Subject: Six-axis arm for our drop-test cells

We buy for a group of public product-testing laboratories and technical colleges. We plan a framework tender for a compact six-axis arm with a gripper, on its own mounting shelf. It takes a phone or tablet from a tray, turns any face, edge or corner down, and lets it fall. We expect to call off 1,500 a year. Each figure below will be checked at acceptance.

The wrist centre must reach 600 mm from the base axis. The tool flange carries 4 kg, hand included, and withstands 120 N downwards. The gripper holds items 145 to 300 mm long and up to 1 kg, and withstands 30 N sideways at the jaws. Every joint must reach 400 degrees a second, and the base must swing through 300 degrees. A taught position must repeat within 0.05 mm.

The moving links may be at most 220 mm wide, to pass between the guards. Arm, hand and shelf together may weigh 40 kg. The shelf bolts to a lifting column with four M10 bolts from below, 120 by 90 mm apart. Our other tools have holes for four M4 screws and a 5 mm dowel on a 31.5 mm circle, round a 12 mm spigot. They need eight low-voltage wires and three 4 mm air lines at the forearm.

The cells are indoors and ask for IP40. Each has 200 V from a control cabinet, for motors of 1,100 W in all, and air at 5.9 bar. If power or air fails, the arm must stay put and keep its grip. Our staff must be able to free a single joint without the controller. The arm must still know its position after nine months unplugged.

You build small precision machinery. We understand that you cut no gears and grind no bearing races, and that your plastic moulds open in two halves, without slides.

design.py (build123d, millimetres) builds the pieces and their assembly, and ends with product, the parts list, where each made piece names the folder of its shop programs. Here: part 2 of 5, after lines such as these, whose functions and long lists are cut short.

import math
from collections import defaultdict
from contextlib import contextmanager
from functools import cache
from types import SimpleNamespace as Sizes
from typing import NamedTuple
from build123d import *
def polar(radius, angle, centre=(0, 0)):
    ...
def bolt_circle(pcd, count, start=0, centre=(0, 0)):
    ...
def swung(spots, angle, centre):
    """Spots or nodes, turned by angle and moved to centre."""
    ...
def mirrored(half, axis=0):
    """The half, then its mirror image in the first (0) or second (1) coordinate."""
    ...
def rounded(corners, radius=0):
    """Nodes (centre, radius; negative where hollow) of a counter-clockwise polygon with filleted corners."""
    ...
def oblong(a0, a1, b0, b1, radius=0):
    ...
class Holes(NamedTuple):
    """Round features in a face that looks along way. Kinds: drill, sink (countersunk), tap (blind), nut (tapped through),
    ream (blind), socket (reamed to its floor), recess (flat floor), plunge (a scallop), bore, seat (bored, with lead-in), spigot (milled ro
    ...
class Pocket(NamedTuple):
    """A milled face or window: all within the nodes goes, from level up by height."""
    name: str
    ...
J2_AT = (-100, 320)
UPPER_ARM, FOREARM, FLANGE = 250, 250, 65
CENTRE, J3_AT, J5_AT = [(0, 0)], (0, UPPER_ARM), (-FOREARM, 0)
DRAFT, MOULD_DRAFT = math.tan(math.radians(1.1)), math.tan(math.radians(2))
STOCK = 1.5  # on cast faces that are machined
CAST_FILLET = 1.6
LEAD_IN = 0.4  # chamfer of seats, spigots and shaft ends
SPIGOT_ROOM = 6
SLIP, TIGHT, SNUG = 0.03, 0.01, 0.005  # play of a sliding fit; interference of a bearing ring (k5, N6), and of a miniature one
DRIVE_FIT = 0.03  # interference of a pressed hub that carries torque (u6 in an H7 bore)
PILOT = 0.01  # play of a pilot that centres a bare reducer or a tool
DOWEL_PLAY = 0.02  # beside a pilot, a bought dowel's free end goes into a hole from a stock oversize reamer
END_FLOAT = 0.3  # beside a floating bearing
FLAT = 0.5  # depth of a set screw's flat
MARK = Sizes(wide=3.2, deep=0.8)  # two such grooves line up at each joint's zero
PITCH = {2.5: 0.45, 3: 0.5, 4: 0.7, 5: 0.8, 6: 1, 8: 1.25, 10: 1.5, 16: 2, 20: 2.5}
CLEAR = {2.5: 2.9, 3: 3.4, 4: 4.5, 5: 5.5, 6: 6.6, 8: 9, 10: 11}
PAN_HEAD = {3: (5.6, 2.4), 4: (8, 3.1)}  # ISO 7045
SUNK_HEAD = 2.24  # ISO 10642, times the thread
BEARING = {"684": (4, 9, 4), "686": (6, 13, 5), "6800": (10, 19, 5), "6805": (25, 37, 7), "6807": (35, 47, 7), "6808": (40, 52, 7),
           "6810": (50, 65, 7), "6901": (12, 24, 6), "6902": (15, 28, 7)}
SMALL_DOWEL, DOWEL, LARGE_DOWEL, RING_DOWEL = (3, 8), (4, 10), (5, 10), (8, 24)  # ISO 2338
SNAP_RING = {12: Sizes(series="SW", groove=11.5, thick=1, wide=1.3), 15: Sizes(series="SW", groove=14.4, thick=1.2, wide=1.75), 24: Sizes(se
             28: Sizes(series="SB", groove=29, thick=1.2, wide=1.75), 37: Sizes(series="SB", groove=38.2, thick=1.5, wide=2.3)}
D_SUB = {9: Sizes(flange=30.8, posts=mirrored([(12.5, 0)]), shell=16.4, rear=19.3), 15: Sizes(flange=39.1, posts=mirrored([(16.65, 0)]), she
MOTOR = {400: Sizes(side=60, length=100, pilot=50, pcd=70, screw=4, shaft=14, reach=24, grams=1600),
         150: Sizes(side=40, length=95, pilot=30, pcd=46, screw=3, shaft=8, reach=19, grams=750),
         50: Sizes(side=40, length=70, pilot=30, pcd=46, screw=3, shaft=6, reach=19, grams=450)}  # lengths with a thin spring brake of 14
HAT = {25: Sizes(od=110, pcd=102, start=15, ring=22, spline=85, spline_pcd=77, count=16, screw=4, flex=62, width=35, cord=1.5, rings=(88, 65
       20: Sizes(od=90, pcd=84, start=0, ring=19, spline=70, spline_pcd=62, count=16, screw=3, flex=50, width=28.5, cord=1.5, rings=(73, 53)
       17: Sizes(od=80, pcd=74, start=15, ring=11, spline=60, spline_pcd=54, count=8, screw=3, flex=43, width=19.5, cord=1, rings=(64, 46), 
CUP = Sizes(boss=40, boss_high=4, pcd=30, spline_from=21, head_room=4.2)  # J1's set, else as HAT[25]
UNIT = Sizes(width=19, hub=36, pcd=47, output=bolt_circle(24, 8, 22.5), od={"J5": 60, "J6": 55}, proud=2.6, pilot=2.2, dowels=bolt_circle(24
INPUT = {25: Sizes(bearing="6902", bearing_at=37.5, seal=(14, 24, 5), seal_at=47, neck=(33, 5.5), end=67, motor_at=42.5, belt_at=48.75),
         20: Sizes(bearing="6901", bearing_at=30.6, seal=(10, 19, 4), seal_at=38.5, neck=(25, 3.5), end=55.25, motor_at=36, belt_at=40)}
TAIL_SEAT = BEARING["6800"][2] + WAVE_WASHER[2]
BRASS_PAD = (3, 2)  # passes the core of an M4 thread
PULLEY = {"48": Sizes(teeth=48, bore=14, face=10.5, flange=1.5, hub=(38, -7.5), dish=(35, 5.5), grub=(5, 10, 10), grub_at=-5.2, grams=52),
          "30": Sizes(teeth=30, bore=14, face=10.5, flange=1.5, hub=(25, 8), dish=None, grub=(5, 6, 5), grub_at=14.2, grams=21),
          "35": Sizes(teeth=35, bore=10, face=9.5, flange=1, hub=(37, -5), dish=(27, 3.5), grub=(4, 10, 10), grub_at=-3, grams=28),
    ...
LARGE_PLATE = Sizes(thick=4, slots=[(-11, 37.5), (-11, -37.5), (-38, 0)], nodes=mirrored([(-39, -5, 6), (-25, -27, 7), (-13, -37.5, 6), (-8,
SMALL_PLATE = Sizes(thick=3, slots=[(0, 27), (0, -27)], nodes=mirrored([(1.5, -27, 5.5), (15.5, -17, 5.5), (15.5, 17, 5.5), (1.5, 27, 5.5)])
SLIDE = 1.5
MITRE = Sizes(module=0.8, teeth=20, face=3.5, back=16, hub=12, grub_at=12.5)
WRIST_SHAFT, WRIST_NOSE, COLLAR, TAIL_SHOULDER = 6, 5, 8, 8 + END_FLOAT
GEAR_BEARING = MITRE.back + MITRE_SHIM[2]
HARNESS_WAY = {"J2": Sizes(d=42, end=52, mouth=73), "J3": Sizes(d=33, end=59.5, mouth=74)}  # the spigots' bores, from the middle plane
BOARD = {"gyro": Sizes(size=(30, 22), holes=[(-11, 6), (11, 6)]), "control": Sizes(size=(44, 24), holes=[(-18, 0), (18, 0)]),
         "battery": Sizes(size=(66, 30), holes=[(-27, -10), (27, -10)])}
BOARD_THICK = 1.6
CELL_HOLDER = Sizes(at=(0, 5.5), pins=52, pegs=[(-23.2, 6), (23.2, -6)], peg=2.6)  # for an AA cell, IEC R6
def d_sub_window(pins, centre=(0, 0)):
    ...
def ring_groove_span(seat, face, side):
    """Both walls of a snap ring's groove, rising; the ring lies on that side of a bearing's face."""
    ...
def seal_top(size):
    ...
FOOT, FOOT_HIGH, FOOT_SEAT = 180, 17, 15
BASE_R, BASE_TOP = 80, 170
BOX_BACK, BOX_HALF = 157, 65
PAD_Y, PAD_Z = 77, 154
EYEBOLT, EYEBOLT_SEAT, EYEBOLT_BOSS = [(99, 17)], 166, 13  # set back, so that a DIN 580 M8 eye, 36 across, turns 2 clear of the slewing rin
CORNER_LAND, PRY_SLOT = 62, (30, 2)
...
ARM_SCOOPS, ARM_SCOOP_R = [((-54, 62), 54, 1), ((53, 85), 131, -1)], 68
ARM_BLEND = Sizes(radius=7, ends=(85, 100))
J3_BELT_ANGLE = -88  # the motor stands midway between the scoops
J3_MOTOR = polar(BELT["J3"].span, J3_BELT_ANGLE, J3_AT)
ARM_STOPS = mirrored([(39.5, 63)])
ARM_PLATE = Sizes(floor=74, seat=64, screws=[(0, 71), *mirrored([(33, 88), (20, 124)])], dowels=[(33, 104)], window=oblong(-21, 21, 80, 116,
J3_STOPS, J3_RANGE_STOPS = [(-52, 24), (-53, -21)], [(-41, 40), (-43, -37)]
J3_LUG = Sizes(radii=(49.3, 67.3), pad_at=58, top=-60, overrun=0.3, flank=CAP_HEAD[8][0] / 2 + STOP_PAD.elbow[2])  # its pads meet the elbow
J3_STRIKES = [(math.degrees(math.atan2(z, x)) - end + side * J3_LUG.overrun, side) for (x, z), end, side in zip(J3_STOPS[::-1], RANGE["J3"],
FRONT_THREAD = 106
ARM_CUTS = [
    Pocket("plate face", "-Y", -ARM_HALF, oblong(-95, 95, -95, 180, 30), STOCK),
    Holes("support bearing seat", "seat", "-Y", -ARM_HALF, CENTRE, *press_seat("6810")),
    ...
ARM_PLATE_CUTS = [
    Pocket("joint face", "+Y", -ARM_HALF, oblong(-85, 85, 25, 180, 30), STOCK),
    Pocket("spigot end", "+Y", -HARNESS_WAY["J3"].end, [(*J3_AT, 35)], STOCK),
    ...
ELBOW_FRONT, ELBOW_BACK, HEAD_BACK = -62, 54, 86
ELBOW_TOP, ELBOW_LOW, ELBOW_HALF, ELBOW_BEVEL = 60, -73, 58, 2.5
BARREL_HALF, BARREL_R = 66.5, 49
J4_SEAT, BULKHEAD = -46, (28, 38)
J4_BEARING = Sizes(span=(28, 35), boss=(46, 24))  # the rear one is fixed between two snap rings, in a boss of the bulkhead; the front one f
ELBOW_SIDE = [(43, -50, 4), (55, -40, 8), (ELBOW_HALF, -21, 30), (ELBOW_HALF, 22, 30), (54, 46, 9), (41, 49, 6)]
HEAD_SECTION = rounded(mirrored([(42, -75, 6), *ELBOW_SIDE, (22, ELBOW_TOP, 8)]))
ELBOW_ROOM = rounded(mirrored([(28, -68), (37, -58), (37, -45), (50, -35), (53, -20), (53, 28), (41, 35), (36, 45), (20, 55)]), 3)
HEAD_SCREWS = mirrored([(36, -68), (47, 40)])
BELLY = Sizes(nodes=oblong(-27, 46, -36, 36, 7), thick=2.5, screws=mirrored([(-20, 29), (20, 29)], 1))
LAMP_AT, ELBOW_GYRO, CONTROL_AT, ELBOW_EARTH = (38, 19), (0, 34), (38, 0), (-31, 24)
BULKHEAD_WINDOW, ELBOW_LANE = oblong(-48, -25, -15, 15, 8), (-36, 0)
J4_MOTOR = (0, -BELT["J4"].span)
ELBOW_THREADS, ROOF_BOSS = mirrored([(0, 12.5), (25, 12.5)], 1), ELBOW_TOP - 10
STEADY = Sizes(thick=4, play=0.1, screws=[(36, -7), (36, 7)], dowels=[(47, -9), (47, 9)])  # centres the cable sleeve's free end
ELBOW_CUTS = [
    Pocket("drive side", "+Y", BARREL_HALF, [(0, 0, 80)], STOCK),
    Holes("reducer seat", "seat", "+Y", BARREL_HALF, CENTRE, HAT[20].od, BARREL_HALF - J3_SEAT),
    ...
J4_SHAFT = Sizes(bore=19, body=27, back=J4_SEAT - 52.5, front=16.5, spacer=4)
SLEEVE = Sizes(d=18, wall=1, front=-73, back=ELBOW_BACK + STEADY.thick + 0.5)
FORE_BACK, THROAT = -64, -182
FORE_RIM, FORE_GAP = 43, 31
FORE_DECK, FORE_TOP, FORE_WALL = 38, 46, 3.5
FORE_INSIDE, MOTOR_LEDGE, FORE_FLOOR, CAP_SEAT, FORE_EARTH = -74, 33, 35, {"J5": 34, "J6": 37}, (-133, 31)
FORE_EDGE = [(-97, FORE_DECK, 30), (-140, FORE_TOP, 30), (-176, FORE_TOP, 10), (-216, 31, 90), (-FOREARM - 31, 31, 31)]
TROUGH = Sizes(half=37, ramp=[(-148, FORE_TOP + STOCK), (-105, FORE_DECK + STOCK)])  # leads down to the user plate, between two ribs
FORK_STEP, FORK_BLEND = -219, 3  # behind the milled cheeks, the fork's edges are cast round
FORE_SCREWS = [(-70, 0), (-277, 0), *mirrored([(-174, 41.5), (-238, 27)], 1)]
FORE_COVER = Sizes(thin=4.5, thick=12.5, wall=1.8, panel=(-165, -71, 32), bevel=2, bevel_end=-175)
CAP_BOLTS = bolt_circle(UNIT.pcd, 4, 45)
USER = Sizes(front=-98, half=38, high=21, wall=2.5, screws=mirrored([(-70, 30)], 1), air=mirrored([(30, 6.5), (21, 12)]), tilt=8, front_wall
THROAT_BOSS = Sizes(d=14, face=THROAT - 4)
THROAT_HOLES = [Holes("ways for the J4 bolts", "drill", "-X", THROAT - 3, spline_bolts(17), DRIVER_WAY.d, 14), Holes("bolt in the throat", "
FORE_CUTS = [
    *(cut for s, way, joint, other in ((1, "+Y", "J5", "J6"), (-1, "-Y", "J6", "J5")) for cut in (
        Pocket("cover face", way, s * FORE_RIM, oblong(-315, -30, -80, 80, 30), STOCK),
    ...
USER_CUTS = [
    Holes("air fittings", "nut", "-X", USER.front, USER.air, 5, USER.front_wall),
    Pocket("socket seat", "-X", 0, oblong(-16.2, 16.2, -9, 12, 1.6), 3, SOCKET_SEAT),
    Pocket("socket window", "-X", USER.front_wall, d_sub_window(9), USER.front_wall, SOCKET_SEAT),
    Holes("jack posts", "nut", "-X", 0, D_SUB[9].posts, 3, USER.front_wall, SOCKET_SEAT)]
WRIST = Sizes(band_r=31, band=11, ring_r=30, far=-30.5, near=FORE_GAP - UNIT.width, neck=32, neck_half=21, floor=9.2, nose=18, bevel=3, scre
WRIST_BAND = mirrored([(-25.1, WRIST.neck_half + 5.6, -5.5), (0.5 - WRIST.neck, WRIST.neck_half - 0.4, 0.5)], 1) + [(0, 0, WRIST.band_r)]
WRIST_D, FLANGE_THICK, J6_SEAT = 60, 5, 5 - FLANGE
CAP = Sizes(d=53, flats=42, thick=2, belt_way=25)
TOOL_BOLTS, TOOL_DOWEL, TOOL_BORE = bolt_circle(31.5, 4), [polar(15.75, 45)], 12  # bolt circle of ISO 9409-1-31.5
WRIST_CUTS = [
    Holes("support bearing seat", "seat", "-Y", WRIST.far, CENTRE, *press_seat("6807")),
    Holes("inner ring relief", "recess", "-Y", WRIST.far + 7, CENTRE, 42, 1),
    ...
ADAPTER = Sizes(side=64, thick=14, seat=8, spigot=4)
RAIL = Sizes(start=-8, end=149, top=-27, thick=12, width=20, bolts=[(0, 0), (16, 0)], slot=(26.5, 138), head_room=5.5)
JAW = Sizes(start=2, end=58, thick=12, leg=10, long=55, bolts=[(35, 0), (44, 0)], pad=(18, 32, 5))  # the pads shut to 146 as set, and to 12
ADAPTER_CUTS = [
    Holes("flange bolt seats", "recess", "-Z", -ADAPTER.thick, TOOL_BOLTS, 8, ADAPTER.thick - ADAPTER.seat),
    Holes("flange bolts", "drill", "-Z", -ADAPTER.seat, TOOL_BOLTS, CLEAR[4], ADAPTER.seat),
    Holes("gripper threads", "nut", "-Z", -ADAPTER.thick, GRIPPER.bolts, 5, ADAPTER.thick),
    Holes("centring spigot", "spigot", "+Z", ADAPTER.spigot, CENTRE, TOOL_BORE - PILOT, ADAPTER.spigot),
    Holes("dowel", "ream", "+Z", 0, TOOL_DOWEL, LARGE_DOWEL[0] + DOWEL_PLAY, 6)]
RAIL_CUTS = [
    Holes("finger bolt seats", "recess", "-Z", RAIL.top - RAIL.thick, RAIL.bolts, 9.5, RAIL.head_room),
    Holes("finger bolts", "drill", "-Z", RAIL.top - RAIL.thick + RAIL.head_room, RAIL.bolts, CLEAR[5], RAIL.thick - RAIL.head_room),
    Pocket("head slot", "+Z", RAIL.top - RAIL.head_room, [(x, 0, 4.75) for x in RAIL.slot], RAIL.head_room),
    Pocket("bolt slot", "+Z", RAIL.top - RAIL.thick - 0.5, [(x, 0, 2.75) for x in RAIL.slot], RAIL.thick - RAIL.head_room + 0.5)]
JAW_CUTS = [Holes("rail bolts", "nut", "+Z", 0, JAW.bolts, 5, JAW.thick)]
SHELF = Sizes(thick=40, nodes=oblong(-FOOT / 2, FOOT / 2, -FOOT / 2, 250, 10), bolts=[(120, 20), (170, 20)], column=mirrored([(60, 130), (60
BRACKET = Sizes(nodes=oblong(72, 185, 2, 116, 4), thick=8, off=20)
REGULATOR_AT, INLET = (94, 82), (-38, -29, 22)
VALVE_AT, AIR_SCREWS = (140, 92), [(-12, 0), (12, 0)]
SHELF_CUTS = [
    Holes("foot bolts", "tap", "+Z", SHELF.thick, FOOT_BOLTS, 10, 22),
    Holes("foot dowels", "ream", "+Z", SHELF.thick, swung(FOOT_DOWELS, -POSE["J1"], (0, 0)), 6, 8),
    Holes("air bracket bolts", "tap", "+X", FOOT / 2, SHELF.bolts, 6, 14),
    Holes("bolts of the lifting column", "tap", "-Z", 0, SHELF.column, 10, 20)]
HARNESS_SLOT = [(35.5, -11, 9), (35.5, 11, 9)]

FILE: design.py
TURNTABLE_CUTS = [
    Holes("spacer bolt seats", "recess", "+Z", TURNTABLE.top, TURNTABLE.bolts, 11, 6.5),
    Holes("spacer bolts", "drill", "+Z", TURNTABLE.top - 6.5, TURNTABLE.bolts, CLEAR[6], 5),
    Holes("shoulder bolts", "drill", "+Z", TURNTABLE.top, SHOULDER_BOLTS, CLEAR[5], TURNTABLE.top - TURNTABLE.low),
    Holes("ring screw seats", "recess", "+Z", TURNTABLE.top, TURNTABLE.ring_screws, 8, TURNTABLE.head_room),
    Holes("ring screws", "drill", "+Z", TURNTABLE.top - TURNTABLE.head_room, TURNTABLE.ring_screws, CLEAR[4], 4.5),
    Holes("spacer dowels", "ream", "+Z", TURNTABLE.top, TURNTABLE.dowels, LARGE_DOWEL[0] + DOWEL_PLAY, TURNTABLE.top - SPACER_TOP + 1),
    Holes("shoulder dowel", "ream", "+Z", TURNTABLE.top, TURNTABLE.shoulder_dowel, DOWEL[0], 5.5),
    Pocket("origin mark", "+Z", TURNTABLE.low + 2, [(MARK.deep - (TURNTABLE.d + MARK.wide) / 2 - out, 0, MARK.wide / 2) for out in (0, 2)], TURNTABLE.top - TURNTABLE.low - 2),
    Pocket("rear mark", "+Z", TURNTABLE.low + 2, oblong(TURNTABLE.d / 2 - MARK.deep, TURNTABLE.d / 2 + 4, -3, 3, MARK.wide / 2), TURNTABLE.top - TURNTABLE.low - 2),
    Pocket("harness slot", "+Z", TURNTABLE.low - TURNTABLE.pilot - 0.5, HARNESS_SLOT, 17.5)]
STEADY_CUTS = [
    Holes("sleeve bearing", "seat", "+Z", STEADY.thick, CENTRE, SLEEVE.d + STEADY.play, STEADY.thick + 0.5),
    Holes("dowels", "ream", "+Z", STEADY.thick, STEADY.dowels, SMALL_DOWEL[0], STEADY.thick + 0.5),
    Holes("screws", "drill", "+Z", STEADY.thick, STEADY.screws, CLEAR[3], STEADY.thick)]
# Split liners of the harness's passages, in which the leads slide: hole, window, length
GROMMET = {"Slot": (HARNESS_SLOT, [(x, y, r - 1) for x, y, r in HARNESS_SLOT], 16), "Bulkhead": (BULKHEAD_WINDOW, oblong(-44, -28, -8, 13, 3), 11),
           "Sleeve": ([(0, 0, SLEEVE.d / 2 - SLEEVE.wall)], [(0, 0, 7.6)], 6)}
SEALING_FLANGE_CUTS = [Holes("bolts", "drill", "+Z", HAT[25].width + 7, FLANGE_BOLTS, CLEAR[4], 7)]


# ---------------------------------------------------------------- features
def point(axis, level, a, b):
    return Vector({"X": (level, a, b), "Y": (a, level, b), "Z": (a, b, level)}[axis[-1]])


def heading(way):
    return point(way, -1 if way[0] == "-" else 1, 0, 0)


def outline(nodes, axis="Z", level=0, grow=0):
    """A sketch of arcs round the nodes, joined by their tangents."""
    if len(nodes) == 1:
        a, b, r = nodes[0]
        return Face(Wire.make_circle(r + grow, Plane(point(axis, level, a, b), z_dir=heading(axis))))
    normals = [math.degrees(math.atan2(q[1] - p[1], q[0] - p[0]) - math.acos((p[2] - q[2]) / math.dist(p[:2], q[:2]))) for p, q in zip(nodes, [*nodes[1:], nodes[0]])]
    arcs = []
    for (a, b, r), start, end in zip(nodes, [normals[-1], *normals], normals):
        sweep = (end - start) % 360 if r >= 0 else -((start - end) % 360)
        arcs.append([point(axis, level, *polar(r + grow, start + sweep * t, (a, b))) for t in (0, 0.5, 1)])
    edges = []
    for arc, following in zip(arcs, [*arcs[1:], arcs[0]]):
        if (arc[0] - arc[2]).length > 1e-6:
            edges.append(Edge.make_three_point_arc(*arc))
        edges.append(Edge.make_line(arc[2], following[0]))
    return Face(Wire(edges))


def prism(nodes, axis, start, end, grow=0):
    return Solid.extrude(outline(nodes, axis, start, grow), point(axis, end - start, 0, 0))


def lofted(nodes, axis, *sections):
    """A ruled loft through (level, growth) of one outline."""
    return Solid.make_loft([outline(nodes, axis, level, grow).outer_wire() for level, grow in sections], ruled=True)


def drawn(nodes, y0, y1, true_at, parting=0):
    """A cast body along y with draft from the parting; it has the nodes' size at y = true_at."""
    return lofted(nodes, "Y", *((y, (abs(true_at - parting) - abs(y - parting)) * DRAFT) for y in sorted({y0, y1, min(max(parting, min(y0, y1)), max(y0, y1))})))


def hollow(nodes, floor, mouth, grow=0):
    """A cast pocket along y that widens toward its mouth."""
    pocket = lofted(nodes, "Y", (floor, grow - abs(mouth - floor) * MOULD_DRAFT), (mouth, grow))
    return pocket.fillet(CAST_FILLET, pocket.edges().filter_by_position(Axis.Y, floor - 0.01, floor + 0.01))


def core_block(nodes, axis, start, end):
    """A body of sand with rounded ends."""
    block = prism(nodes, axis, start, end)
    return block.fillet(2.5, [edge for face in block.faces() if abs(face.normal_at().dot(heading(axis))) > 0.99 for edge in face.edges()])


def pad(nodes, root, top, axis="Y"):
    return lofted(nodes, axis, (root, abs(top - root) * MOULD_DRAFT), (top, 0))


def boss(spot, radius, root, top, axis="Y"):
    return pad([(*spot, radius)], root, top, axis)


def half_section(profile):
    """A sketch of (radius, z) corners, each with an optional fillet, to revolve about z."""
    area = sum(p[0] * q[1] - q[0] * p[1] for p, q in zip(profile, [*profile[1:], profile[0]]))
    corners = profile if area > 0 else profile[::-1]
    return outline(rounded(corners) if any(len(p) > 2 for p in corners) else [(*p, 0) for p in corners], "Y")


def eased(profile, size=0.3):
    """The same sketch, with a chamfer on each square outside corner."""
    area, corners = sum(p[0] * q[1] - q[0] * p[1] for p, q in zip(profile, [*profile[1:], profile[0]])), []
    for before, corner, after in zip([profile[-1], *profile], profile, [*profile[1:], profile[0]]):
        back, on = Vector(before) - Vector(corner), Vector(after) - Vector(corner)
        square = corner[0] > 0 and abs(back.dot(on)) < 1e-6 and on.cross(back).Z * area > 0 and min(back.length, on.length) > 4 * size
        corners += [tuple(Vector(corner) + run.normalized() * size)[:2] for run in (back, on)] if square else [corner]
    return half_section(corners)


def turned(profile):
    return Solid.revolve(half_section(profile), 360, Axis.Z)


def tube_section(bore, outside, z0, z1):
    return eased([(bore / 2, z0), (outside / 2, z0), (outside / 2, z1), (bore / 2, z1)])


def rod(axis, spot, d, start, end):
    return prism([(*spot, d / 2)], axis, start, end)


def hexagon(flats):
    return [(*p, 0) for p in bolt_circle(flats / math.cos(math.pi / 6), 6)]


def cut(*tools):
    add(list(tools), mode=Mode.SUBTRACT)


def trim(tool):
    add(tool, mode=Mode.INTERSECT)


def drill_point(d):
    return d / 2 / math.tan(math.radians(70))


def pilot_hole(holes):
    """Diameter and depth of the drilling under a blind thread or reamed hole."""
    return (holes.d - PITCH[holes.d], holes.depth + 2.5 * PITCH[holes.d]) if holes.kind == "tap" else (round(holes.d - 0.2, 1), holes.depth + 1)


def hole_profile(holes):
    r, deep = holes.d / 2, -holes.depth
    if holes.kind in ("tap", "ream"):
        d, depth = pilot_hole(holes)
        return [(0, 0), (r, 0), (r, deep), (d / 2, deep), (d / 2, -depth), (0, -depth - drill_point(d))]
    if holes.kind == "spigot":
        return [(r - LEAD_IN, 0), (r + SPIGOT_ROOM, 0), (r + SPIGOT_ROOM, deep), (r, deep), (r, -LEAD_IN)]
    if holes.kind == "lead-in":
        return [(0, 0), (r - deep, 0), (r, deep), (0, deep)]
    if holes.kind == "flare":
        return [(0, 1), (r - deep + 1, 1), (r - deep + 1, 0), (r, 0, holes.depth), (r, deep - 1), (0, deep - 1)]
    if holes.kind == "sink":
        head, r = holes.d * SUNK_HEAD / 2, CLEAR[holes.d] / 2
        return [(0, 0), (head, 0), (r, r - head), (r, deep), (0, deep)]
    mouth = [(r + LEAD_IN, 0), (r, -LEAD_IN)] if holes.kind == "seat" else [(r, 0)]
    return [(0, 0), *mouth, (r, deep), (0, deep)]


def machine(cuts):
    """Takes each milled face and pattern of holes from the piece being built."""
    for item in cuts:
        if isinstance(item, Pocket):
            tools = [Solid.extrude(outline(item.nodes, item.way, item.level), heading(item.way) * item.height)]
        else:
            tool = turned(hole_profile(item))
            tools = [Plane(point(item.way, item.level, *spot), z_dir=heading(item.way)).location * tool for spot in item.spots]
        cut(*(tool if item.at is None else item.at * tool for tool in tools))


def scoop(tip, slope, side, radius, grow=0, length=170):
    """A round hollow whose lowest line runs through tip (x, z) at slope."""
    x, z = polar(-30, slope, polar(radius, slope + 90 * side, tip))
    return Solid.make_cylinder(radius + grow, length, Plane((x, 0, z), x_dir=point("Y", 0, *polar(1, slope + 90 * side)), z_dir=point("Y", 0, *polar(1, slope))))


def blended(skin, core, radius, where):
    """The core's share of the skin, with the rim that it leaves there rounded."""
    body = (skin - core).solid()
    rim = body.edges().filter_by(lambda edge: where(edge @ 0.5) and all(shape.shell().distance_to(edge @ 0.5) < 0.001 for shape in (skin, core)))
    return skin - body.fillet(radius, rim)


def belt_room(nodes, screws, floor, rim, wall=RIM_WALL, boss_r=5):
    """The cast pocket under a side cover, less the bosses of its screws."""
    mouth = rim + math.copysign(STOCK + 1, rim)
    with BuildPart() as room:
        add(hollow(nodes, floor, mouth, -wall))
        cut(*(boss(spot, boss_r, floor, mouth) for spot in screws))
    return room.part


# ---------------------------------------------------------------- cast links: a skin, less its cores, then machined
@cache
def base_skin():
    half = FOOT / 2
    with BuildPart() as foot:
        extrude(outline(rounded(mirrored([(half - 0.9, -half, 15), (half + 0.9, 0, 0), (half - 0.9, half, 15)])), "Z", -5), 30, dir=(0, 0, 1))
        trim(drawn(oblong(-100, 100, -10, FOOT_HIGH, 3), -95, 95, half))
        land = oblong(CORNER_LAND, 100, FOOT_SEAT + 0.7, 30, CAST_FILLET)
        cut(*(Rot(0, 0, turn) * lofted(land, "Y", (side * CORNER_LAND, (CORNER_LAND - 95) * DRAFT), (side * 95, 0)) for turn in (0, 180) for side in (1, -1)))
    with BuildPart() as eye:  # its boss runs on to the parting
        x, y = EYEBOLT[0]
        add(pad([(x, y, EYEBOLT_BOSS), *((x + side * (EYEBOLT_BOSS - 2), 0, 3) for side in (-1, 1))], 158, BASE_TOP, "Z"))
        trim(drawn(oblong(70, 120, 150, EYEBOLT_SEAT + 1, 1), -40, 40, y + EYEBOLT_BOSS))
    with BuildPart() as box:
        add(drawn(rounded([(0, 3), (BOX_BACK + STOCK, 3), (BOX_BACK + STOCK, 151), (79, 167), (0, 167)], 1), -BOX_HALF - 1, BOX_HALF + 1, BOX_HALF))
        trim(prism(rounded(mirrored([(58, -1), (BOX_HALF, 5), (BOX_HALF, 119), (49, 172)]), 4), "X", -5, 170))
    with BuildPart() as skin:
        revolve(half_section([(0, -5), (BASE_R + 7, -5), (BASE_R + 7, FOOT_HIGH - 1), (BASE_R, FOOT_HIGH + 2, 6), (BASE_R, 180), (0, 180)]), Axis.Z)
        add([foot.part, box.part, eye.part])
        add(drawn(oblong(-45, 45, PAD_Z - 8.5, PAD_Z + 10, 2), -PAD_Y - STOCK, PAD_Y + STOCK, PAD_Y))
        trim(drawn(oblong(-120, 200, -STOCK, BASE_TOP + STOCK, 3), -95, 95, half))
    return skin.part


@cache
def base_cores():
    """Belt room, motor box and harness room, round the deck and grease tower of the reducer"""
    inside = BASE_R - 6
    with BuildPart() as core:
        revolve(half_section([(0, -25), (60, -25), (60, 14, 4), (inside, 24, 5), (inside, DECK[0] + 4, 4), (52, DECK[0] + 4, 3), (48, DECK[0], 3), (30, DECK[0]), (30, TOWER[1]), (TOWER[0] - 1, TOWER[1], 2),
                              (TOWER[0] - 1, 80, 3), (35.5, 76, 3), (35.5, 66), (44, 66, 2), (48, DECK[1], 3), (inside, DECK[1], 4), (inside, 136, 6), (63, 148, 6), (63, 198), (0, 198)]), Axis.Z)
        add(prism([(0, 0, 59), (*J1_MOTOR, 20)], "Z", -25, 26))
        add(prism(rounded(mirrored([(50, 10), (60, 22), (60, 116), (53, 136), (36, 142)]), 4), "X", 53, BOX_BACK + 28))
        add(prism(rounded([(78, 130), (146, 130), (146, 147), (78, 160)], 4), "Y", -44, 44))
        cut(*(prism([(x, y, 9.5), (x, y - (18 if y < 0 else 1), 9.5)], "Z", -5, POST_TOP + STOCK) for x, y in POSTS))
        cut(rod("Z", EYEBOLT[0], 16, 142.5, 170))
        cut(prism(swung([(0, 0, 5), (-8, 0, 6)], 0, BASE_EARTH.at), "X", BASE_EARTH.face - 12, BASE_EARTH.face))
    return [core.part]


def make_base():
    with BuildPart() as base:
        add(base_skin())
        cut(*base_cores())
        machine(DECK_HOLES + BASE_CUTS + [NECK_WAY, POST_FACES] + BASE_SIDE_HOLES + RING_DOWEL_HOLES)
    return base.part


@cache
def shoulder_skin():
    floor = J2_SEAT + INPUT[25].motor_at + 1
    with BuildPart() as skin:
        extrude(outline(rounded([(-68.2, 0, 0), (-67, -60, 4), *SHOULDER_PLAN, (79.6, 0, 0), *mirrored(SHOULDER_PLAN, 1)[3:], (-67, 60, 4)]), "Z", 185), 130, dir=(0, 0, 1))
        trim(drawn(rounded([(-75, TURNTABLE.top - STOCK), (90, TURNTABLE.top - STOCK), (90, 244.3), (4, 304.5), (-75, 304.5)], 1), -70, 70, SHOULDER_HALF))
        add(drawn(on_lobe(LOBE), -SHOULDER_HALF, RIM + STOCK, RIM))
        plate_face = skin.faces().sort_by(Axis.Y)[0]
        extrude(plate_face, STOCK)
        cut(belt_room(on_lobe(LOBE), on_lobe(LOBE_SCREWS), floor, RIM))
        add(boss(J2_AT, 18, floor - 1, J2_SEAT + seal_top(25)))
    return skin.part


@cache
def shoulder_cores():
    """The motor room with its three windows; and the gap in which the upper arm swings."""
    with BuildPart() as room:
        add(core_block(rounded([(-61, SHOULDER_FLOOR + 1), (80, SHOULDER_FLOOR + 1), (80, 239), (0, 295), (-61, 295)], 4), "Y", -58, SHOULDER_GAP))
        trim(prism(rounded([(-70, 72), (-70, -30), (-38, -64), (51, -64), (72, -28), (72, 28), (46, 72)], 5), "Z", 190, 310))
        for swing in SWINGS:
            cut(prism(swing, "Y", -70, 70, 5))
        cut(*(SEAM * prism([(x, y, 5.5), (x, 1.2 * y, 6)], "Z", -15, 0) for x, y in TOP_COVER_SCREWS[:2]))
        cut(SEAM * prism([(*TOP_COVER_SCREWS[2], 5.5), (90, 0, 6)], "Z", -15, 0))
        rib = swung([(36, HEAT_LAND + 1), (-17, HEAT_LAND + 1), (-17, HEAT_LAND - 5), (3, HEAT_LAND - 5)], LOBE_ANGLE, J2_MOTOR)
        cut(prism(rounded([*rib, (rib[-1][0], SHOULDER_FLOOR - 4), (rib[0][0], SHOULDER_FLOOR - 4)], CAST_FILLET), "Y", HEAT_SHEET.span[0], 70))
        cut(*(rod("Y", spot, 9, -70, -54.5) for spot in on_lobe(SHOULDER_PLATE.screws) + SHOULDER_THREADS))
        cut(*(rod("Y", spot, 9, 50, 70) for spot in J2_PLATE_BOLTS))
        add(prism(on_lobe([SHOULDER_PLATE.window]), "Y", -90, -50))
        add(prism(swung(oblong(-33, 33, -31, 31.5, 7), LOBE_ANGLE, J2_MOTOR), "Y", 50, 100))
        add(SEAM * prism(oblong(25, 73, -48, 48, 8), "Z", -15, 25))
    with BuildPart() as gap:
        for swing in SWINGS:
            extrude(outline(swing, "Y", -75), 75 + SHOULDER_GAP, dir=(0, 1, 0))
        add(prism(oblong(-110, 30, SHOULDER_ROOF, 390), "Y", -75, SHOULDER_GAP))
    return [room.part, gap.part]


def make_shoulder():
    with BuildPart() as shoulder:
        add(shoulder_skin())
        cut(*shoulder_cores())
        machine(SHOULDER_CUTS)
    return shoulder.part


def cored_hole(nodes, parting, y0, y1):
    """A cast window that narrows toward the parting."""
    return lofted(nodes, "Y", *((y, abs(y - parting) * MOULD_DRAFT) for y in (y0, parting, y1)))


@cache
def shoulder_plate_skin():
    face = -SHOULDER_HALF
    with BuildPart() as skin:
        add(drawn(LOBE, -RIM - STOCK, face + STOCK, -RIM, face + STOCK))
        add(boss((0, 0), 57.8, face, -SHOULDER_GAP))
        add(boss((0, 0), 28, -SHOULDER_GAP, STOCK - HARNESS_WAY["J2"].end))
        cut(belt_room(LOBE, LOBE_SCREWS, -SHOULDER_PLATE.floor - 1, -RIM))
        cut(*(cored_hole([node], face + STOCK, -80, -45) for node in (SHOULDER_PLATE.window, (0, 0, 19))))
    return skin.part


def make_shoulder_plate():
    with BuildPart() as plate:
        add(shoulder_plate_skin())
        machine(SHOULDER_PLATE_CUTS)
    return plate.part


def fork_gap(grow=0):
    """Room for the elbow, and for the forearm at both ends of its swing."""
    return [prism(FORK, "X", -80, 80, grow), *(scoop(*where, ARM_SCOOP_R - 1, grow, 190) for where in ARM_SCOOPS)]


@cache
def upper_arm_skin():
    floor = J3_SEAT + INPUT[20].motor_at + 1
    with BuildPart() as step:
        extrude(outline(oblong(-80, 80, -80, 130), "Y", ARM_HALF), 40, dir=(0, 1, 0))
        cut(drawn([*CHEEK[:2], (60, 200, 20), (-60, 200, 20)], ARM_HALF - 1, 105, RIM))
    face, rounded_side = -ARM_HALF - STOCK, prism(ARM_SIDE, "Y", -ARM_HALF - STOCK - 0.2, 0, 0.9)
    with BuildPart() as blend:
        extrude(outline(rounded([(face - 1, -70), (face + 6, -70), (face + 6, ARM_BLEND.ends[0]), (face - 1, ARM_BLEND.ends[1])]), "X"), 70, both=True)
        cut(rounded_side.fillet(ARM_BLEND.radius, rounded_side.edges().group_by(Axis.Y)[0]))
    with BuildPart() as skin:
        add(drawn(ARM_SIDE, face, RIM + STOCK, RIM))
        cut(step.part, blend.part)
        cut(belt_room(CHEEK, CHEEK_SCREWS, floor, RIM, boss_r=4.5))
        add(boss(J3_AT, 16, floor - 1, J3_SEAT + seal_top(20)))
        cut(hollow([(0, 0, HAT[25].od / 2 - STOCK)], J2_SEAT + STOCK, ARM_HALF + 1))
    return skin.part


@cache
def upper_arm_cores():
    """The room of harness and J3 motor; and the fork."""
    with BuildPart() as room:
        add(core_block([(0, 0, 53), (0, 135, 44)], "Y", 5 - ARM_HALF, ARM_HALF - 5))
        add(prism(oblong(-40, 42, 65, 124, 24), "Y", 40, 68))
        for tool in fork_gap(ARM_WALL):
            cut(tool)
        cut(rod("Y", (0, 0), HAT[25].od + 10, J2_SEAT - 12, 70))
        cut(*(prism([(x, z, 8), (1.3 * x, z, 9)], "Y", y, y + 30) for x, z in ARM_STOPS for y in (-72, 42)))
        cut(rod("Y", (0, 0), 73, -70, -49), *(rod("Y", spot, 9, -70, -47) for spot in ARM_PLATE.screws + ARM_PLATE.dowels))
        add(rod("Y", (0, 0), 58, -85, -40))
        add(prism(ARM_PLATE.window, "Y", -85, -40))
        add(prism(swung(oblong(-21.5, 21.5, -22.5, 22.5, 5), J3_BELT_ANGLE + 90, J3_MOTOR), "Y", 55, 100))
    with BuildPart() as gap:
        for tool in fork_gap():
            add(tool)
    return [room.part, gap.part]


def make_upper_arm():
    with BuildPart() as arm:
        add(upper_arm_skin())
        cut(*upper_arm_cores())
        machine(ARM_CUTS)
    return arm.part


@cache
def arm_plate_skin():
    with BuildPart() as skin:
        add(drawn(CHEEK, -RIM - STOCK, STOCK - ARM_HALF, -RIM, -FORK_HALF))
        for tool in fork_gap():
            cut(tool)
        add(boss(J3_AT, 22.5, -FORK_HALF - 1, STOCK - HARNESS_WAY["J3"].end))
        flanks = [swung([(radius, side * J3_LUG.flank) for radius in J3_LUG.radii[::side]], angle, J3_AT) for angle, side in J3_STRIKES]
        add(pad(rounded(flanks[0] + flanks[1], 0.8), -FORK_HALF, J3_LUG.top))
        cut(belt_room(CHEEK, [*CHEEK_SCREWS, (-44.5, FRONT_THREAD)], -ARM_PLATE.floor, -RIM, boss_r=4.5))
        cut(*(cored_hole(nodes, -FORK_HALF, -80, -50) for nodes in (ARM_PLATE.window, [(*J3_AT, 14.5)])))
    return skin.part


def make_arm_plate():
    with BuildPart() as plate:
        add(arm_plate_skin())
        machine(ARM_PLATE_CUTS)
    return plate.part


@cache
def elbow_skin():
    front, back, low = ELBOW_FRONT - STOCK, ELBOW_BACK + STOCK, ELBOW_LOW - STOCK
    with BuildPart() as skin:
        extrude(outline(rounded(mirrored([(41.5, -82, 2), *ELBOW_SIDE, (15, 64, 2)])), "X", -70), 135, dir=(1, 0, 0))
        trim(drawn(rounded([(front, -47, 3), (-29, low, 3), (back, low, 1), (back, ELBOW_TOP, 1), (-33, ELBOW_TOP, 6), (front, 45, 3)]), -60, 60, 22))
        for side in (1, -1):
            split(bisect_by=Plane((ELBOW_FRONT, 34 * side, 34), z_dir=(-1, side, 1.1)), keep=Keep.BOTTOM)
            split(bisect_by=Plane((ELBOW_FRONT, (ELBOW_HALF - ELBOW_BEVEL) * side, 0), z_dir=(-1, side, 0)), keep=Keep.BOTTOM)
        add(drawn([(0, 0, BARREL_R)], -BARREL_HALF - STOCK, BARREL_HALF + STOCK, BARREL_HALF))
        add(drawn(oblong(-5.5, 30.5, 55, ELBOW_TOP + 2.5, 1), -18, 18, 18) & prism(oblong(-6, 31, -18.2, 18.2, 5), "Z", 50, 70))
        add([drawn([(*spot, 7)], -ELBOW_HALF - 1, 0, ELBOW_HALF) for spot in J3_STOPS + J3_RANGE_STOPS])
        cut(hollow([(0, 0, HAT[20].od / 2 - STOCK)], J3_SEAT + STOCK, BARREL_HALF + 2))
    return skin.part

@cache
def elbow_cores():
    """Motor room and belt room, either side of the bulkhead"""
    with BuildPart() as core:
        add(core_block(ELBOW_ROOM, "X", -35, 80))
        cut(prism(rounded([(-40, -75), (-18, -75), (-40, -58)]), "Y", -60, 60))
        cut(prism(oblong(-60, 60, -80, 70), "X", BULKHEAD[0], BULKHEAD[1] + 1))
        cut(rod("X", (0, 0), *J4_BEARING.boss, BULKHEAD[0]))
        cut(rod("Y", (0, 0), 2 * BARREL_R, J3_SEAT - 11, 70))
        cut(prism(oblong(31, 60, -23, 23, 4), "X", BULKHEAD[1], ELBOW_BACK + 4))
        cut(rod("Z", LAMP_AT, 15, ROOF_BOSS, ELBOW_TOP), *(rod("Z", spot, 9, ROOF_BOSS, ELBOW_TOP) for spot in ELBOW_THREADS))
        add(rod("X", (0, 0), 32, -50, 45))
        add(prism(oblong(LAMP_AT[1] - 5, LAMP_AT[1] + 8, ROOF_BOSS - 9, ROOF_BOSS, 1), "X", 20, 45))
        add(prism(BULKHEAD_WINDOW, "X", 20, 45))
        add(prism(swung(oblong(-21.5, 21.5, -22, 22.5, 4), 0, J4_MOTOR), "X", 20, 45))
        add(rod("X", (0, 0), HAT[17].od - 2 * STOCK, -88, J4_SEAT - STOCK))
        add(rod("Y", (0, 0), 46, -90, -45))
        add(prism(oblong(-16, 24, -23, 23, 6), "Z", -98, -60))
    return [core.part]


def make_elbow():
    with BuildPart() as elbow:
        add(elbow_skin())
        cut(*elbow_cores())
        machine(ELBOW_CUTS)
    return elbow.part


def fore_side(back, corner=5):
    return rounded(mirrored([(back, FORE_DECK, corner), *FORE_EDGE], 1))


@cache
def forearm_skin():
    back = FORE_BACK + STOCK
    with BuildPart() as skin:
        add(drawn(rounded([(back, FORE_TOP, 2), *mirrored([(back, FORE_DECK, 2), *FORE_EDGE], 1)[3:]]), -FORE_RIM - STOCK, FORE_RIM + STOCK, FORE_RIM))
        add(drawn(rounded([(-150, -45.5), (FORE_BACK + 1, -45.5), (FORE_BACK + 1, -20), (-150, -20)], 4), -33, 33, FORE_RIM))
        for side in (1, -1):
            cut(belt_room(fore_side(FORE_INSIDE + FORE_WALL - STOCK, 9), FORE_SCREWS[1:], side * FORE_FLOOR, side * FORE_RIM, FORE_WALL, 3.8))
            add([pad(nodes, side * (FORE_FLOOR - 1), side * (FORE_RIM + STOCK)) for nodes in (oblong(-179, -161, 37, 44, 1.5), oblong(-250, -233, 22.8, 30, 1.5))])
        add(pad(swung(rounded(mirrored([(21, 29, 2), (-29, 29, 28)], 1)), 0, J5_AT), 1 - FORE_FLOOR, -CAP_SEAT["J6"] - 1))
    return skin.part


@cache
def forearm_cores():
    """The fork, with stock on its cheeks; the room of both wrist motors; and the trough on top."""
    with BuildPart() as room:
        add(core_block(rounded([(FORE_INSIDE - STOCK, -40), (FORE_INSIDE - STOCK, 33), (-100, 33), (-140, 41), (-154, 41), (-177.5, 24), (-177.5, -24), (-154, -40)], 4), "Y", -27, 27))
        add(prism(oblong(-176.5, -80, -21.5, 21.5, 4), "Y", -65, 65))
    with BuildPart() as gap:
        extrude(outline(rounded(mirrored([(-310, STOCK - FORE_GAP, 0), (FORK_STEP - 3, STOCK - FORE_GAP, 0), (FORK_STEP, -FORE_GAP - 0.3, 0), (THROAT, -FORE_GAP - 0.3, 10)], 1)), "Z", -70), 140, dir=(0, 0, 1))
        for side in (1, -1):
            add(scoop((-157, 47 * side), 180 + 35 * side, -side, FORE_GAP - 0.5, length=75))
        cut(rod("X", (0, 0), THROAT_BOSS.d, THROAT_BOSS.face, THROAT + 1))
    trough = core_block(rounded([*TROUGH.ramp, (-55, TROUGH.ramp[1][1]), (-55, 60), (TROUGH.ramp[0][0] - 10, 60)], 4), "Y", -TROUGH.half, TROUGH.half)
    return [blended(forearm_skin(), gap.part, FORK_BLEND, lambda spot: spot.X > FORK_STEP), room.part, trough]


def make_forearm():
    with BuildPart() as forearm:
        add(forearm_skin())
        cut(*forearm_cores())
        machine(FORE_CUTS + THROAT_HOLES)
    return forearm.part


def make_wrist_housing():
    with BuildPart() as housing:
        extrude(outline([(0, 0, WRIST.ring_r)], "Y", WRIST.far), WRIST.near + UNIT.pilot - WRIST.far, dir=(0, 1, 0))
        extrude(outline(WRIST_BAND, "Y"), WRIST.band, both=True)
        machine(WRIST_CUTS)
    return housing.part


# ---------------------------------------------------------------- covers: the rim lies on z = 0
class Shell(NamedTuple):
    skin: Part
    room: Part
    pins: list


def shell(outer, inner, screws, thread, seat, wall, outward):
    """A cover's outside with a notch for each screw head, its inside with a boss under each notch, and the screw holes."""
    notch = PAN_HEAD[thread][0] / 2 + thread - 2
    ways = [[(*spot, notch), (*polar(20, angle, spot), notch + 2)] for spot, angle in zip(screws, outward)]
    with BuildPart() as skin:
        add(outer)
        cut(*(lofted(way, "Z", (seat, 0), (seat + 40, 40 * MOULD_DRAFT)) for way in ways))
    with BuildPart() as room:
        add(inner)
        cut(*(lofted(way, "Z", (-2, wall - 0.5), (40, wall - 0.5 + 42 * MOULD_DRAFT)) for way in ways))
    return Shell(skin.part, room.part, [rod("Z", spot, CLEAR[thread], -1, seat) for spot in screws])


def faceted(body, facets, inset):
    """The body, less all beyond each facet: (a point, the outward normal)."""
    with BuildPart() as block:
        add(body)
        for origin, normal in facets:
            split(bisect_by=Plane(origin, z_dir=normal).offset(-inset), keep=Keep.BOTTOM)
    return block.part


def softened(body, radius, above=0.5):
    """The body with a fillet on each sharp edge that rises above that height."""
    def sharp(edge):
        first, second = (face.normal_at(edge @ 0.5) for face in body.faces() if any(edge.is_same(e) for e in face.edges()))
        return first.get_angle(second) > 8
    return body.fillet(radius, [e for e in body.edges() if e.bounding_box().max.Z > above and sharp(e)])


def tray(nodes, inset):
    """A side cover's body: a bevelled wall that rounds into the flat face."""
    low, top, lean = -1 if inset else 0, COVER_HIGH - inset, 0.5
    body = lofted(nodes, "Z", *((z, -z * lean - inset * math.hypot(1, lean)) for z in (low, top)))
    return body.fillet(4 - inset, body.edges().group_by(Axis.Z)[-1])


@cache
def shoulder_cover_shell():
    return shell(tray(LOBE, 0), tray(LOBE, COVER_WALL), LOBE_SCREWS, 4, COVER_SEAT, COVER_WALL, (90, 84, -84, -90))


@cache
def arm_cover_shell():
    brow = [((0, UPPER_ARM + 31, COVER_HIGH), (0, 0.4, 1))]
    outer, inner = (faceted(tray(CHEEK, inset), brow, inset) for inset in (0, COVER_WALL))
    roof = COVER_HIGH - COVER_WALL
    dishes = [lofted([node], "Z", (roof - 0.3, 4), (roof + 0.7, 0)) for node in ((*J3_AT, 20), (-J3_MOTOR[0], J3_MOTOR[1], 13))]  # over the pulleys' hubs
    return shell(outer, inner + dishes, CHEEK_SCREWS, 4, COVER_SEAT, COVER_WALL, (0, 0, 180, 180))


def fore_cover_body(inset):
    size, (front, back, half) = FORE_COVER, FORE_COVER.panel
    nodes, low = fore_side(FORE_BACK - 1), -1 if inset else 0
    walls = lambda top: lofted(nodes, "Z", *((z, -inset - z * 3 * MOULD_DRAFT) for z in (low, top)))
    slopes = [((front, 0, size.thick), (-0.57, 0, 1)), ((back, 0, size.thick), (1, 0, 1)), *(((0, s * half, size.thick), (0, s * 0.57, 1)) for s in (1, -1))]
    with BuildPart() as bevel:
        extrude(outline(oblong(-300, size.bevel_end, -80, 80), "Z", 1), 6, dir=(0, 0, 1))
        cut(lofted(fore_side(FORE_BACK, 10), "Z", *((z, size.thin - size.bevel - z - inset * math.sqrt(2)) for z in (0.5, 7.5))))
    with BuildPart() as panel:
        add(softened(faceted(prism(oblong(-200, -40, -70, 70), "Z", -2, size.thick - inset), slopes, inset), 4 - inset))
        extrude(outline(oblong(-300, -30, -80, 80), "Z", -3), 3 + size.thin - inset, dir=(0, 0, 1))
        trim(walls(20))
        cut(bevel.part)
    return panel.part


@cache
def forearm_cover_shell():
    return shell(fore_cover_body(0), fore_cover_body(FORE_COVER.wall), FORE_SCREWS, 3, SMALL_SEAT, FORE_COVER.wall, (0, 180, 90, 90, -90, -90))


def top_cover_body(inset):
    """Drawn on the shoulder's slanted seam."""
    facets = [((0, 0, SHOULDER_ROOF + 1.5), (0, 0, 1)), ((57, 0, 287), (0.44, 0, 1)), ((57, 0, 287), (0.86, 0, 1)), ((79, 0, 0), (1, 0, 0)), *(((79, 30 * s, 0), (37, 22 * s, 0)) for s in (1, -1))]
    planes = [Plane(SEAM.inverse() * Plane(origin, z_dir=normal).location) for origin, normal in facets]
    sides = [((1, 0, 0), (-1, 0, 0.1)), *(((0, s * (SHOULDER_HALF - 0.5), 0), (0, s, MOULD_DRAFT)) for s in (1, -1))]
    return faceted(prism(oblong(-20, 120, -80, 80), "Z", -1 if inset else 0, 40), [*((p.origin, p.z_dir) for p in planes), *sides], inset)


@cache
def top_cover_shell():
    return shell(softened(top_cover_body(0), 2.5, 2), top_cover_body(COVER_WALL), TOP_COVER_SCREWS, 4, COVER_SEAT, COVER_WALL, (-90, 90, 0))


def head_cover_body(inset):
    deep = HEAD_BACK - ELBOW_BACK
    facets = [((0, 14, deep), (0, 26, 46)), ((0, -27, deep), (0, -13, 34)), ((0, -61, deep - 13), (0, -1, 1)), *(((42 * s, 0, deep), (10 * s, 0, 15)) for s in (1, -1))]
    with BuildPart() as body:
        add(softened(faceted(prism(oblong(-100, 100, -100, 100), "Z", -2, deep - inset), facets, inset), 6 - inset))
        trim(lofted(HEAD_SECTION, "Z", *((z, -inset - z * MOULD_DRAFT) for z in (-1 if inset else 0, deep + 1))))
    return body.part


@cache
def head_cover_shell():
    return shell(head_cover_body(0), head_cover_body(COVER_WALL), HEAD_SCREWS, 4, COVER_SEAT, COVER_WALL, (-45, 45, 135, -135))


@cache
def belly_cover_shell():
    with BuildPart() as room:
        add(lofted(BELLY.nodes, "Z", (-1, -3), (0.5, -3.5)))
        cut(*(boss(spot, 5.5, 2, -2, "Z") for spot in BELLY.screws))
    return Shell(lofted(BELLY.nodes, "Z", (0, 0), (1.8, -0.03), (BELLY.thick, -0.7)), room.part, [rod("Z", spot, CLEAR[3], -1, BELLY.thick) for spot in BELLY.screws])


def user_plate_body(inset):
    facets = [((-80, 0, USER.high), (12, 0, 16)), *(((0, 26 * s, USER.high), (0, 10 * s, 12)) for s in (1, -1))]
    nodes = oblong(USER.front + USER.front_wall * bool(inset), FORE_BACK - 1 - inset, inset - USER.half, USER.half - inset, 1.5)
    return faceted(prism(nodes, "Z", -1 if inset else 0, USER.high - inset), facets, inset)


@cache
def user_plate_shell():
    pointer = pad([(FORE_BACK - x, 0, 1.2) for x in (2.6, 5)], 9, 14, "Z")
    return shell(user_plate_body(0) + pointer, user_plate_body(USER.wall), USER.screws, 3, COVER_SEAT, USER.wall, (45, -45))


def make_cover(form, cuts=()):
    with BuildPart() as cover:
        add(form.skin)
        cut(form.room)
        cut(*form.pins)
        machine(cuts)
    return cover.part


def make_shoulder_cover():
    return make_cover(shoulder_cover_shell())


def make_arm_cover():
    return make_cover(arm_cover_shell())


def make_forearm_cover():
    return make_cover(forearm_cover_shell())


def make_top_cover():
    return make_cover(top_cover_shell())


def make_head_cover():
    return make_cover(head_cover_shell())


def make_belly_cover():
    return make_cover(belly_cover_shell())


def make_user_plate():
    return make_cover(user_plate_shell(), USER_CUTS)


# ---------------------------------------------------------------- turned pieces
class Round(NamedTuple):
    """Outside and bore as (diameter, z) corners, rising in z. Flats, and grooves for snap rings, as (nominal diameter, start, end)."""
    outside: list
    bore: list = []
    flats: list = []
    grooves: list = []


def steps(start, *lengths, lead=LEAD_IN):
    """Corners of (diameter, z at its end) steps, with a chamfer at both ends; lead is negative in a bore."""
    corners = [corner for (d, end), begin in zip(lengths, [start, *(z for _, z in lengths)]) for corner in ((d, begin), (d, end))]
    (d0, z0), (d1, z1) = corners[0], corners[-1]
    return [(d0 - 2 * lead, z0), (d0, z0 + abs(lead)), *corners[1:-1], (d1, z1 - abs(lead)), (d1 - 2 * lead, z1)] if lead else corners


def bored(start, *lengths):
    return steps(start, *lengths, lead=-LEAD_IN)


def bevelled(corners, k, size):
    """The same, with a chamfer at corner k, where the diameter steps down."""
    d, z = corners[k]
    return [*corners[:k], (d, z - size), (d - 2 * size, z), *corners[k + 1:]]


def make_round(form, cuts=()):
    bore = form.bore or [(0, form.outside[0][1]), (0, form.outside[-1][1])]
    with BuildPart() as piece:
        revolve(half_section([(d / 2, z) for d, z in (*form.outside, *bore[::-1])]), Axis.Z)
        for d, start, end in form.flats:
            cut(prism(oblong(d / 2 - FLAT, d, -d, d), "Z", start, end))
        for d, start, end in form.grooves:
            floor = SNAP_RING[d].groove / 2
            revolve(half_section([(floor, start), (d - floor, start), (d - floor, end), (floor, end)]), Axis.Z, mode=Mode.SUBTRACT)
        machine(cuts)
    return piece.part


def input_shaft(size):
    hat, shaft = HAT[size], INPUT[size]
    (tail, _, tail_wide), (seat, _, wide), nose = BEARING["6800"], BEARING[shaft.bearing], shaft.seal[0]
    shoulder = [(12.5, 1)] if hat.bore > 12.5 else []
    return Round(steps(-tail_wide, (tail + TIGHT, 0), *shoulder, (hat.bore - SLIP, hat.width - 1.5), (seat + 3, shaft.bearing_at), (seat + TIGHT, shaft.seal_at), (nose - SLIP, shaft.end)),
                 flats=[(hat.bore, hat.hub[1] + 2, hat.hub[1] + 10), (nose, shaft.end - 8, shaft.end)], grooves=[(seat, *ring_groove_span(seat, shaft.bearing_at + wide, 1))])


def sealing_flange():
    hat, shaft = HAT[25], INPUT[25]
    _, outside, wide = BEARING[shaft.bearing]
    return Round(steps(hat.width - 2, (92, hat.width + 7), (40, seal_top(25) - shaft.neck[1]), (shaft.neck[0], seal_top(25))),
                 bored(hat.width - 2, (hat.spline, hat.width), (outside, shaft.bearing_at + wide), (shaft.seal[1] - 2, shaft.seal_at), (shaft.seal[1], seal_top(25))),
                 grooves=[(outside, *ring_groove_span(outside, shaft.bearing_at, -1))])


def cam_end(collar_end):
    """Tail journal, wave generator seat and collar of a wrist shaft."""
    return (BEARING["684"][0] - TIGHT, TAIL_SHOULDER), (WRIST_NOSE, UNIT.cam[0]), (WRIST_SHAFT + DRIVE_FIT, UNIT.cam[1]), (COLLAR, collar_end)


CAP_TOP, CAP_END, GEAR_TIP = CAP_SEAT["J5"] + CAP.thick, FORE_GAP - 2, 6.5
PULLEY_SEAT = (CAP_TOP + 1, CAP_TOP + 1 + PULLEY["26"].face + PULLEY["26"].flange)
J5_PULLEY_SEAT = [y - WRIST.near for y in PULLEY_SEAT]
CAM_FLAT = (WRIST_SHAFT, *UNIT.cam)
NOSE_END, CUP_BACK, J4_REAR = -J6_SEAT - GEAR_BEARING, -J6_SEAT - WRIST.neck, [J4_SEAT - x for x in J4_BEARING.span]
# The 686 at a shaft's collar is tight on the shaft and slides into its seat; the one at the gear is tight in its seat, and the shaft slides through it.
SLIDING_BORE, SMALL_BORE = BEARING["686"][1], BEARING["686"][1] - SNUG
ROUND = {
    "large input shaft": input_shaft(25),
    "J3 input shaft": input_shaft(20),
    "J4 hollow shaft": Round(steps(J4_SHAFT.back, (25 - SLIP, J4_REAR[1]), (25 + TIGHT, J4_REAR[0]), (J4_SHAFT.body, -BEARING["6805"][2]), (25 + TIGHT, 0), (25 - SLIP, J4_SHAFT.front)),
                             bored(J4_SHAFT.back, (J4_SHAFT.bore, J4_SHAFT.front)), [(25, J4_SHAFT.back + 7.5, J4_SHAFT.back + 13.5), (25, 2.5, 9)]),
    "J4 spacer": Round(steps(0, (28.5, J4_SHAFT.spacer), lead=0), steps(0, (25.2, J4_SHAFT.spacer), lead=0)),
    "J5 shaft": Round(steps(4, *cam_end(CAP_END - WRIST.near), (WRIST_SHAFT + SNUG, CAP_SEAT["J5"] - WRIST.near), (WRIST_SHAFT - SLIP, J5_PULLEY_SEAT[0]), (WRIST_NOSE + DRIVE_FIT, J5_PULLEY_SEAT[1])),
                      flats=[CAM_FLAT, (WRIST_NOSE, *J5_PULLEY_SEAT)]),
    "pinion shaft": Round(steps(4, *cam_end(UNIT.width), (WRIST_SHAFT + SNUG, UNIT.width + 5), (WRIST_SHAFT - PILOT, -J6_SEAT - GEAR_TIP)), flats=[CAM_FLAT, (WRIST_SHAFT, -J6_SEAT - MITRE.back + 1, -J6_SEAT - GEAR_TIP)]),
    "cross shaft": Round(steps(GEAR_TIP, (WRIST_SHAFT - PILOT, CAP_TOP - 5), (WRIST_SHAFT + SNUG, CAP_TOP), (COLLAR, PULLEY_SEAT[0]), (WRIST_NOSE + DRIVE_FIT, PULLEY_SEAT[1])),
                         flats=[(WRIST_SHAFT, GEAR_TIP, MITRE.back - 1), (WRIST_NOSE, *PULLEY_SEAT)]),
    "J5 bearing cap": Round(steps(CAP_END, (UNIT.hub - SLIP, CAP_SEAT["J5"]), (CAP.d, CAP_TOP)), bored(CAP_END, (SLIDING_BORE, CAP_END + 5), (10, CAP_TOP))),
    "J6 bearing cap": Round(steps(GEAR_BEARING, (20, -WRIST.far - 7), (BEARING["6807"][0] - SLIP, END_FLOAT - WRIST.far), (UNIT.hub - SLIP, CAP_SEAT["J6"]), (CAP.d, CAP_SEAT["J6"] + CAP.thick)),
                            bored(GEAR_BEARING, (SMALL_BORE, GEAR_BEARING + 5), (10, CAP_TOP - 5), (SLIDING_BORE, CAP_TOP), (CAP.belt_way, CAP_SEAT["J6"] + CAP.thick))),
    "J6 housing": Round(bevelled(steps(1, (WRIST_D, CUP_BACK), (WRIST.nose - SLIP, NOSE_END)), 2, WRIST.bevel), bored(1, (UNIT.od["J6"], UNIT.width), (SLIDING_BORE, UNIT.width + 5), (10, NOSE_END - 5), (SMALL_BORE, NOSE_END))),
    "tool flange": Round(steps(-FLANGE_THICK, (WRIST_D, 0.6), (UNIT.hub + 6, UNIT.pilot)), bored(-FLANGE_THICK, (TOOL_BORE, 0), (UNIT.hub, UNIT.pilot))),
    "sealing flange": sealing_flange(),
    "J1 spacer": Round(steps(J1_SEAT - 1.5, (TOWER_SEAL[0] - PILOT, SPACER_TOP)),
                       bored(J1_SEAT - 1.5, (CUP.boss, J1_SEAT), (BEARING["6800"][1], J1_SEAT + TAIL_SEAT), (14, J1_SEAT + TAIL_SEAT + 1.5), (0, J1_SEAT + 25), (20, SPACER_TOP))),
    "turntable": Round(steps(TURNTABLE.low - TURNTABLE.pilot, (SLEW.bore - PILOT, TURNTABLE.low), (TURNTABLE.d, TURNTABLE.top), (TURNTABLE.boss - SLIP, TURNTABLE.top + 3)),
                       bored(TURNTABLE.low - TURNTABLE.pilot, (TOWER_SEAL[0], SPACER_TOP), (12, TURNTABLE.top + 3))),
    "bracket spacer": Round(steps(0, (18, BRACKET.off)), steps(0, (CLEAR[6], BRACKET.off), lead=0)),
    "brass pad": Round(steps(0, BRASS_PAD, lead=0))}


def cap_cuts(joint):
    seat = CAP_SEAT[joint]
    clear = [("flat", swung(oblong(CAP.flats / 2, CAP.flats / 2 + 11, -24, 24, 5.2), angle, (0, 0))) for angle in range(0, 360, 90)]
    if joint == "J6":
        clear.append(("belt way", oblong(-3, 28, 0.5 - CAP.belt_way / 2, CAP.belt_way / 2 - 0.5, 5.2)))
    return [Holes("bolts", "drill", "+Z", seat + CAP.thick, CAP_BOLTS, CLEAR[3], CAP.thick), *(Pocket(name, "+Z", seat - 0.5, nodes, CAP.thick + 0.5) for name, nodes in clear)]


def make_ring(bore, outside, high):
    with BuildPart() as ring:
        revolve(tube_section(bore, outside, 0, high), Axis.Z)
    return ring.part


def make_cable_sleeve():
    return make_ring(SLEEVE.d - 2 * SLEEVE.wall, SLEEVE.d, SLEEVE.back - SLEEVE.front)


# ---------------------------------------------------------------- flat pieces: on z = 0
class Flat(NamedTuple):
    nodes: list
    thick: float
    windows: list
    holes: list = []


def discs(spots, d):
    return [[(*spot, d / 2)] for spot in spots]


def motor_screws(watts, centre=(0, 0)):
    return bolt_circle(MOTOR[watts].pcd, 4, 45, centre)


def motor_plate(size, watts):
    slots = [[(a - SLIDE, b, CLEAR[4] / 2), (a + SLIDE, b, CLEAR[4] / 2)] for a, b in size.slots]
    return Flat(size.nodes, size.thick, [*discs(CENTRE, MOTOR[watts].pilot + 0.4), *slots], [Holes("motor screws", "sink", "+Z", size.thick, motor_screws(watts), MOTOR[watts].screw, size.thick)])


def tapped(thick, *patterns):
    return [Holes("threads", "nut", "+Z", thick, spots, thread, thick) for spots, thread in patterns]


FLAT_PIECE = {
    "J1 motor plate": Flat(J1_PLATE, LARGE_PLATE.thick, discs([J1_MOTOR], MOTOR[400].pilot + 0.4),
                           [Holes("motor screws", "sink", "-Z", 0, motor_screws(400, J1_MOTOR), 4, LARGE_PLATE.thick), *tapped(LARGE_PLATE.thick, (POSTS, 4))]),
    "J2 motor plate": motor_plate(LARGE_PLATE, 400),
    "small motor plate": motor_plate(SMALL_PLATE, 50),
    "base bottom cover": Flat(BOTTOM_COVER.nodes, BOTTOM_COVER.thick, discs(BOTTOM_COVER.screws, CLEAR[3])),
    "connector plate": Flat(PANEL.nodes, PANEL.thick, [*discs(PANEL.screws, CLEAR[4]), *discs([GLAND_PLATE.centre], 74), *discs([*PANEL.air, PANEL.vent], UNION.thread + 0.5), d_sub_window(9, PANEL.d_sub), HATCH.window],
                            tapped(PANEL.thick, (GLAND_PLATE.screws, 4), (HATCH.screws + SOCKET_PLATE.pillars + swung(D_SUB[9].posts, 0, PANEL.d_sub), 3))),
    "socket plate": Flat(SOCKET_PLATE.nodes, SOCKET_PLATE.thick, [d_sub_window(15, RELEASE_AT), *discs(SOCKET_PLATE.pillars, CLEAR[3])],
                         tapped(SOCKET_PLATE.thick, (swung(D_SUB[15].posts, 0, RELEASE_AT) + swung(BOARD["battery"].holes, 0, SOCKET_PLATE.board), 3),
                                *((swung(CONNECTOR.screws, 0, spot), 3) for spot in GLAND_PLATE.glands))),
    "gland plate": Flat(*discs([GLAND_PLATE.centre], GLAND_PLATE.d), GLAND_PLATE.thick, [*discs(GLAND_PLATE.glands, 25.4), *discs(GLAND_PLATE.screws, CLEAR[4])], tapped(GLAND_PLATE.thick, (GLAND_PLATE.earth, 4))),
    "hatch": Flat(HATCH.nodes, HATCH.thick, discs(HATCH.screws, CLEAR[3])),
    "air bracket": Flat(BRACKET.nodes, BRACKET.thick, [*discs(SHELF.bolts, CLEAR[6]), *discs([VALVE_AT], 10)],
                        [Holes("screws", "drill", "+Z", BRACKET.thick, swung(AIR_SCREWS, 0, REGULATOR_AT) + swung(AIR_SCREWS, 90, VALVE_AT), CLEAR[4], BRACKET.thick)])}


def make_flat(form):
    with BuildPart() as plate:
        extrude(outline(form.nodes), form.thick, dir=(0, 0, 1))
        extrude([outline(nodes) for nodes in form.windows], form.thick, dir=(0, 0, 1), mode=Mode.SUBTRACT)
        machine(form.holes)
    return plate.part


def make_board(kind):
    with BuildPart() as board:
        with BuildSketch():
            Rectangle(*BOARD[kind].size)
            with Locations(*BOARD[kind].holes):
                Circle(1.6, mode=Mode.SUBTRACT)
            if kind == "battery":
                with Locations(*swung(CELL_HOLDER.pegs, 0, CELL_HOLDER.at)):
                    Circle(CELL_HOLDER.peg / 2, mode=Mode.SUBTRACT)
        extrude(amount=BOARD_THICK)
    return board.part


# ---------------------------------------------------------------- milled pieces
def make_block(nodes, low, high, cuts):
    with BuildPart() as block:
        extrude(outline(nodes, "Z", low), high - low, dir=(0, 0, 1))
        machine(cuts)
    return block.part


ADAPTER_OUTLINE = oblong(*(-ADAPTER.side / 2, ADAPTER.side / 2) * 2, 2)
SPIGOT_BLANK = [(0, 0, TOOL_BORE / 2 + 1)]
STEADY_OUTLINE = [(0, 0, 14), *((*spot, 4.5) for spot in STEADY.dowels)]
RAIL_OUTLINE = oblong(RAIL.start, RAIL.end, -RAIL.width / 2, RAIL.width / 2, 1.5)
JAW_OUTLINE = rounded([(JAW.start, 0), (JAW.start, -JAW.thick), (JAW.end - JAW.leg, -JAW.thick, 4.2), (JAW.end - JAW.leg, -JAW.long), (JAW.end, -JAW.long), (JAW.end, 0)], 0.5)


def make_shelf():
    return make_block(SHELF.nodes, 0, SHELF.thick, SHELF_CUTS)


def make_hand_adapter():
    with BuildPart() as adapter:
        extrude(outline(ADAPTER_OUTLINE), ADAPTER.thick, dir=(0, 0, -1))
        extrude(outline(SPIGOT_BLANK), ADAPTER.spigot, dir=(0, 0, 1))
        machine(ADAPTER_CUTS)
    return adapter.part


def make_sleeve_steady():
    return make_block(STEADY_OUTLINE, 0, STEADY.thick, STEADY_CUTS)


def make_finger_rail():
    return make_block(RAIL_OUTLINE, RAIL.top - RAIL.thick, RAIL.top, RAIL_CUTS)


def make_jaw():
    with BuildPart() as jaw:
        extrude(outline(JAW_OUTLINE, "Y"), RAIL.width / 2, both=True)
        machine(JAW_CUTS)
    return jaw.part


# ---------------------------------------------------------------- bought units
def unit_threads(level, way, spots, d, depth):
    return [Holes("threads", "nut", way, level, spots, d, depth)]


def grub_holes(radius, z, thread, bore, ways=("+X", "+Y")):
    return [Holes("set screw", "nut", way, radius, [(0, z)], thread, radius - math.sqrt(bore ** 2 - thread ** 2) / 2 + 0.2) for way in ways]


def flatted_bore(d, low, top):
    """A hub's bore for a shaft with a flat, and the lead-in at its top."""
    with BuildPart() as bore:
        add(rod("Z", (0, 0), d, low, top))
        split(bisect_by=Plane.YZ.offset(d / 2 - FLAT), keep=Keep.BOTTOM)
        revolve(half_section([(0, top), (d / 2 + 0.2, top), (0, top - d / 2 - 0.2)]), Axis.Z)
    return bore.part


def vee(r, z, size):
    """A raceway, rising in z."""
    return [(r, z - size), (r + size, z), (r, z + size)]
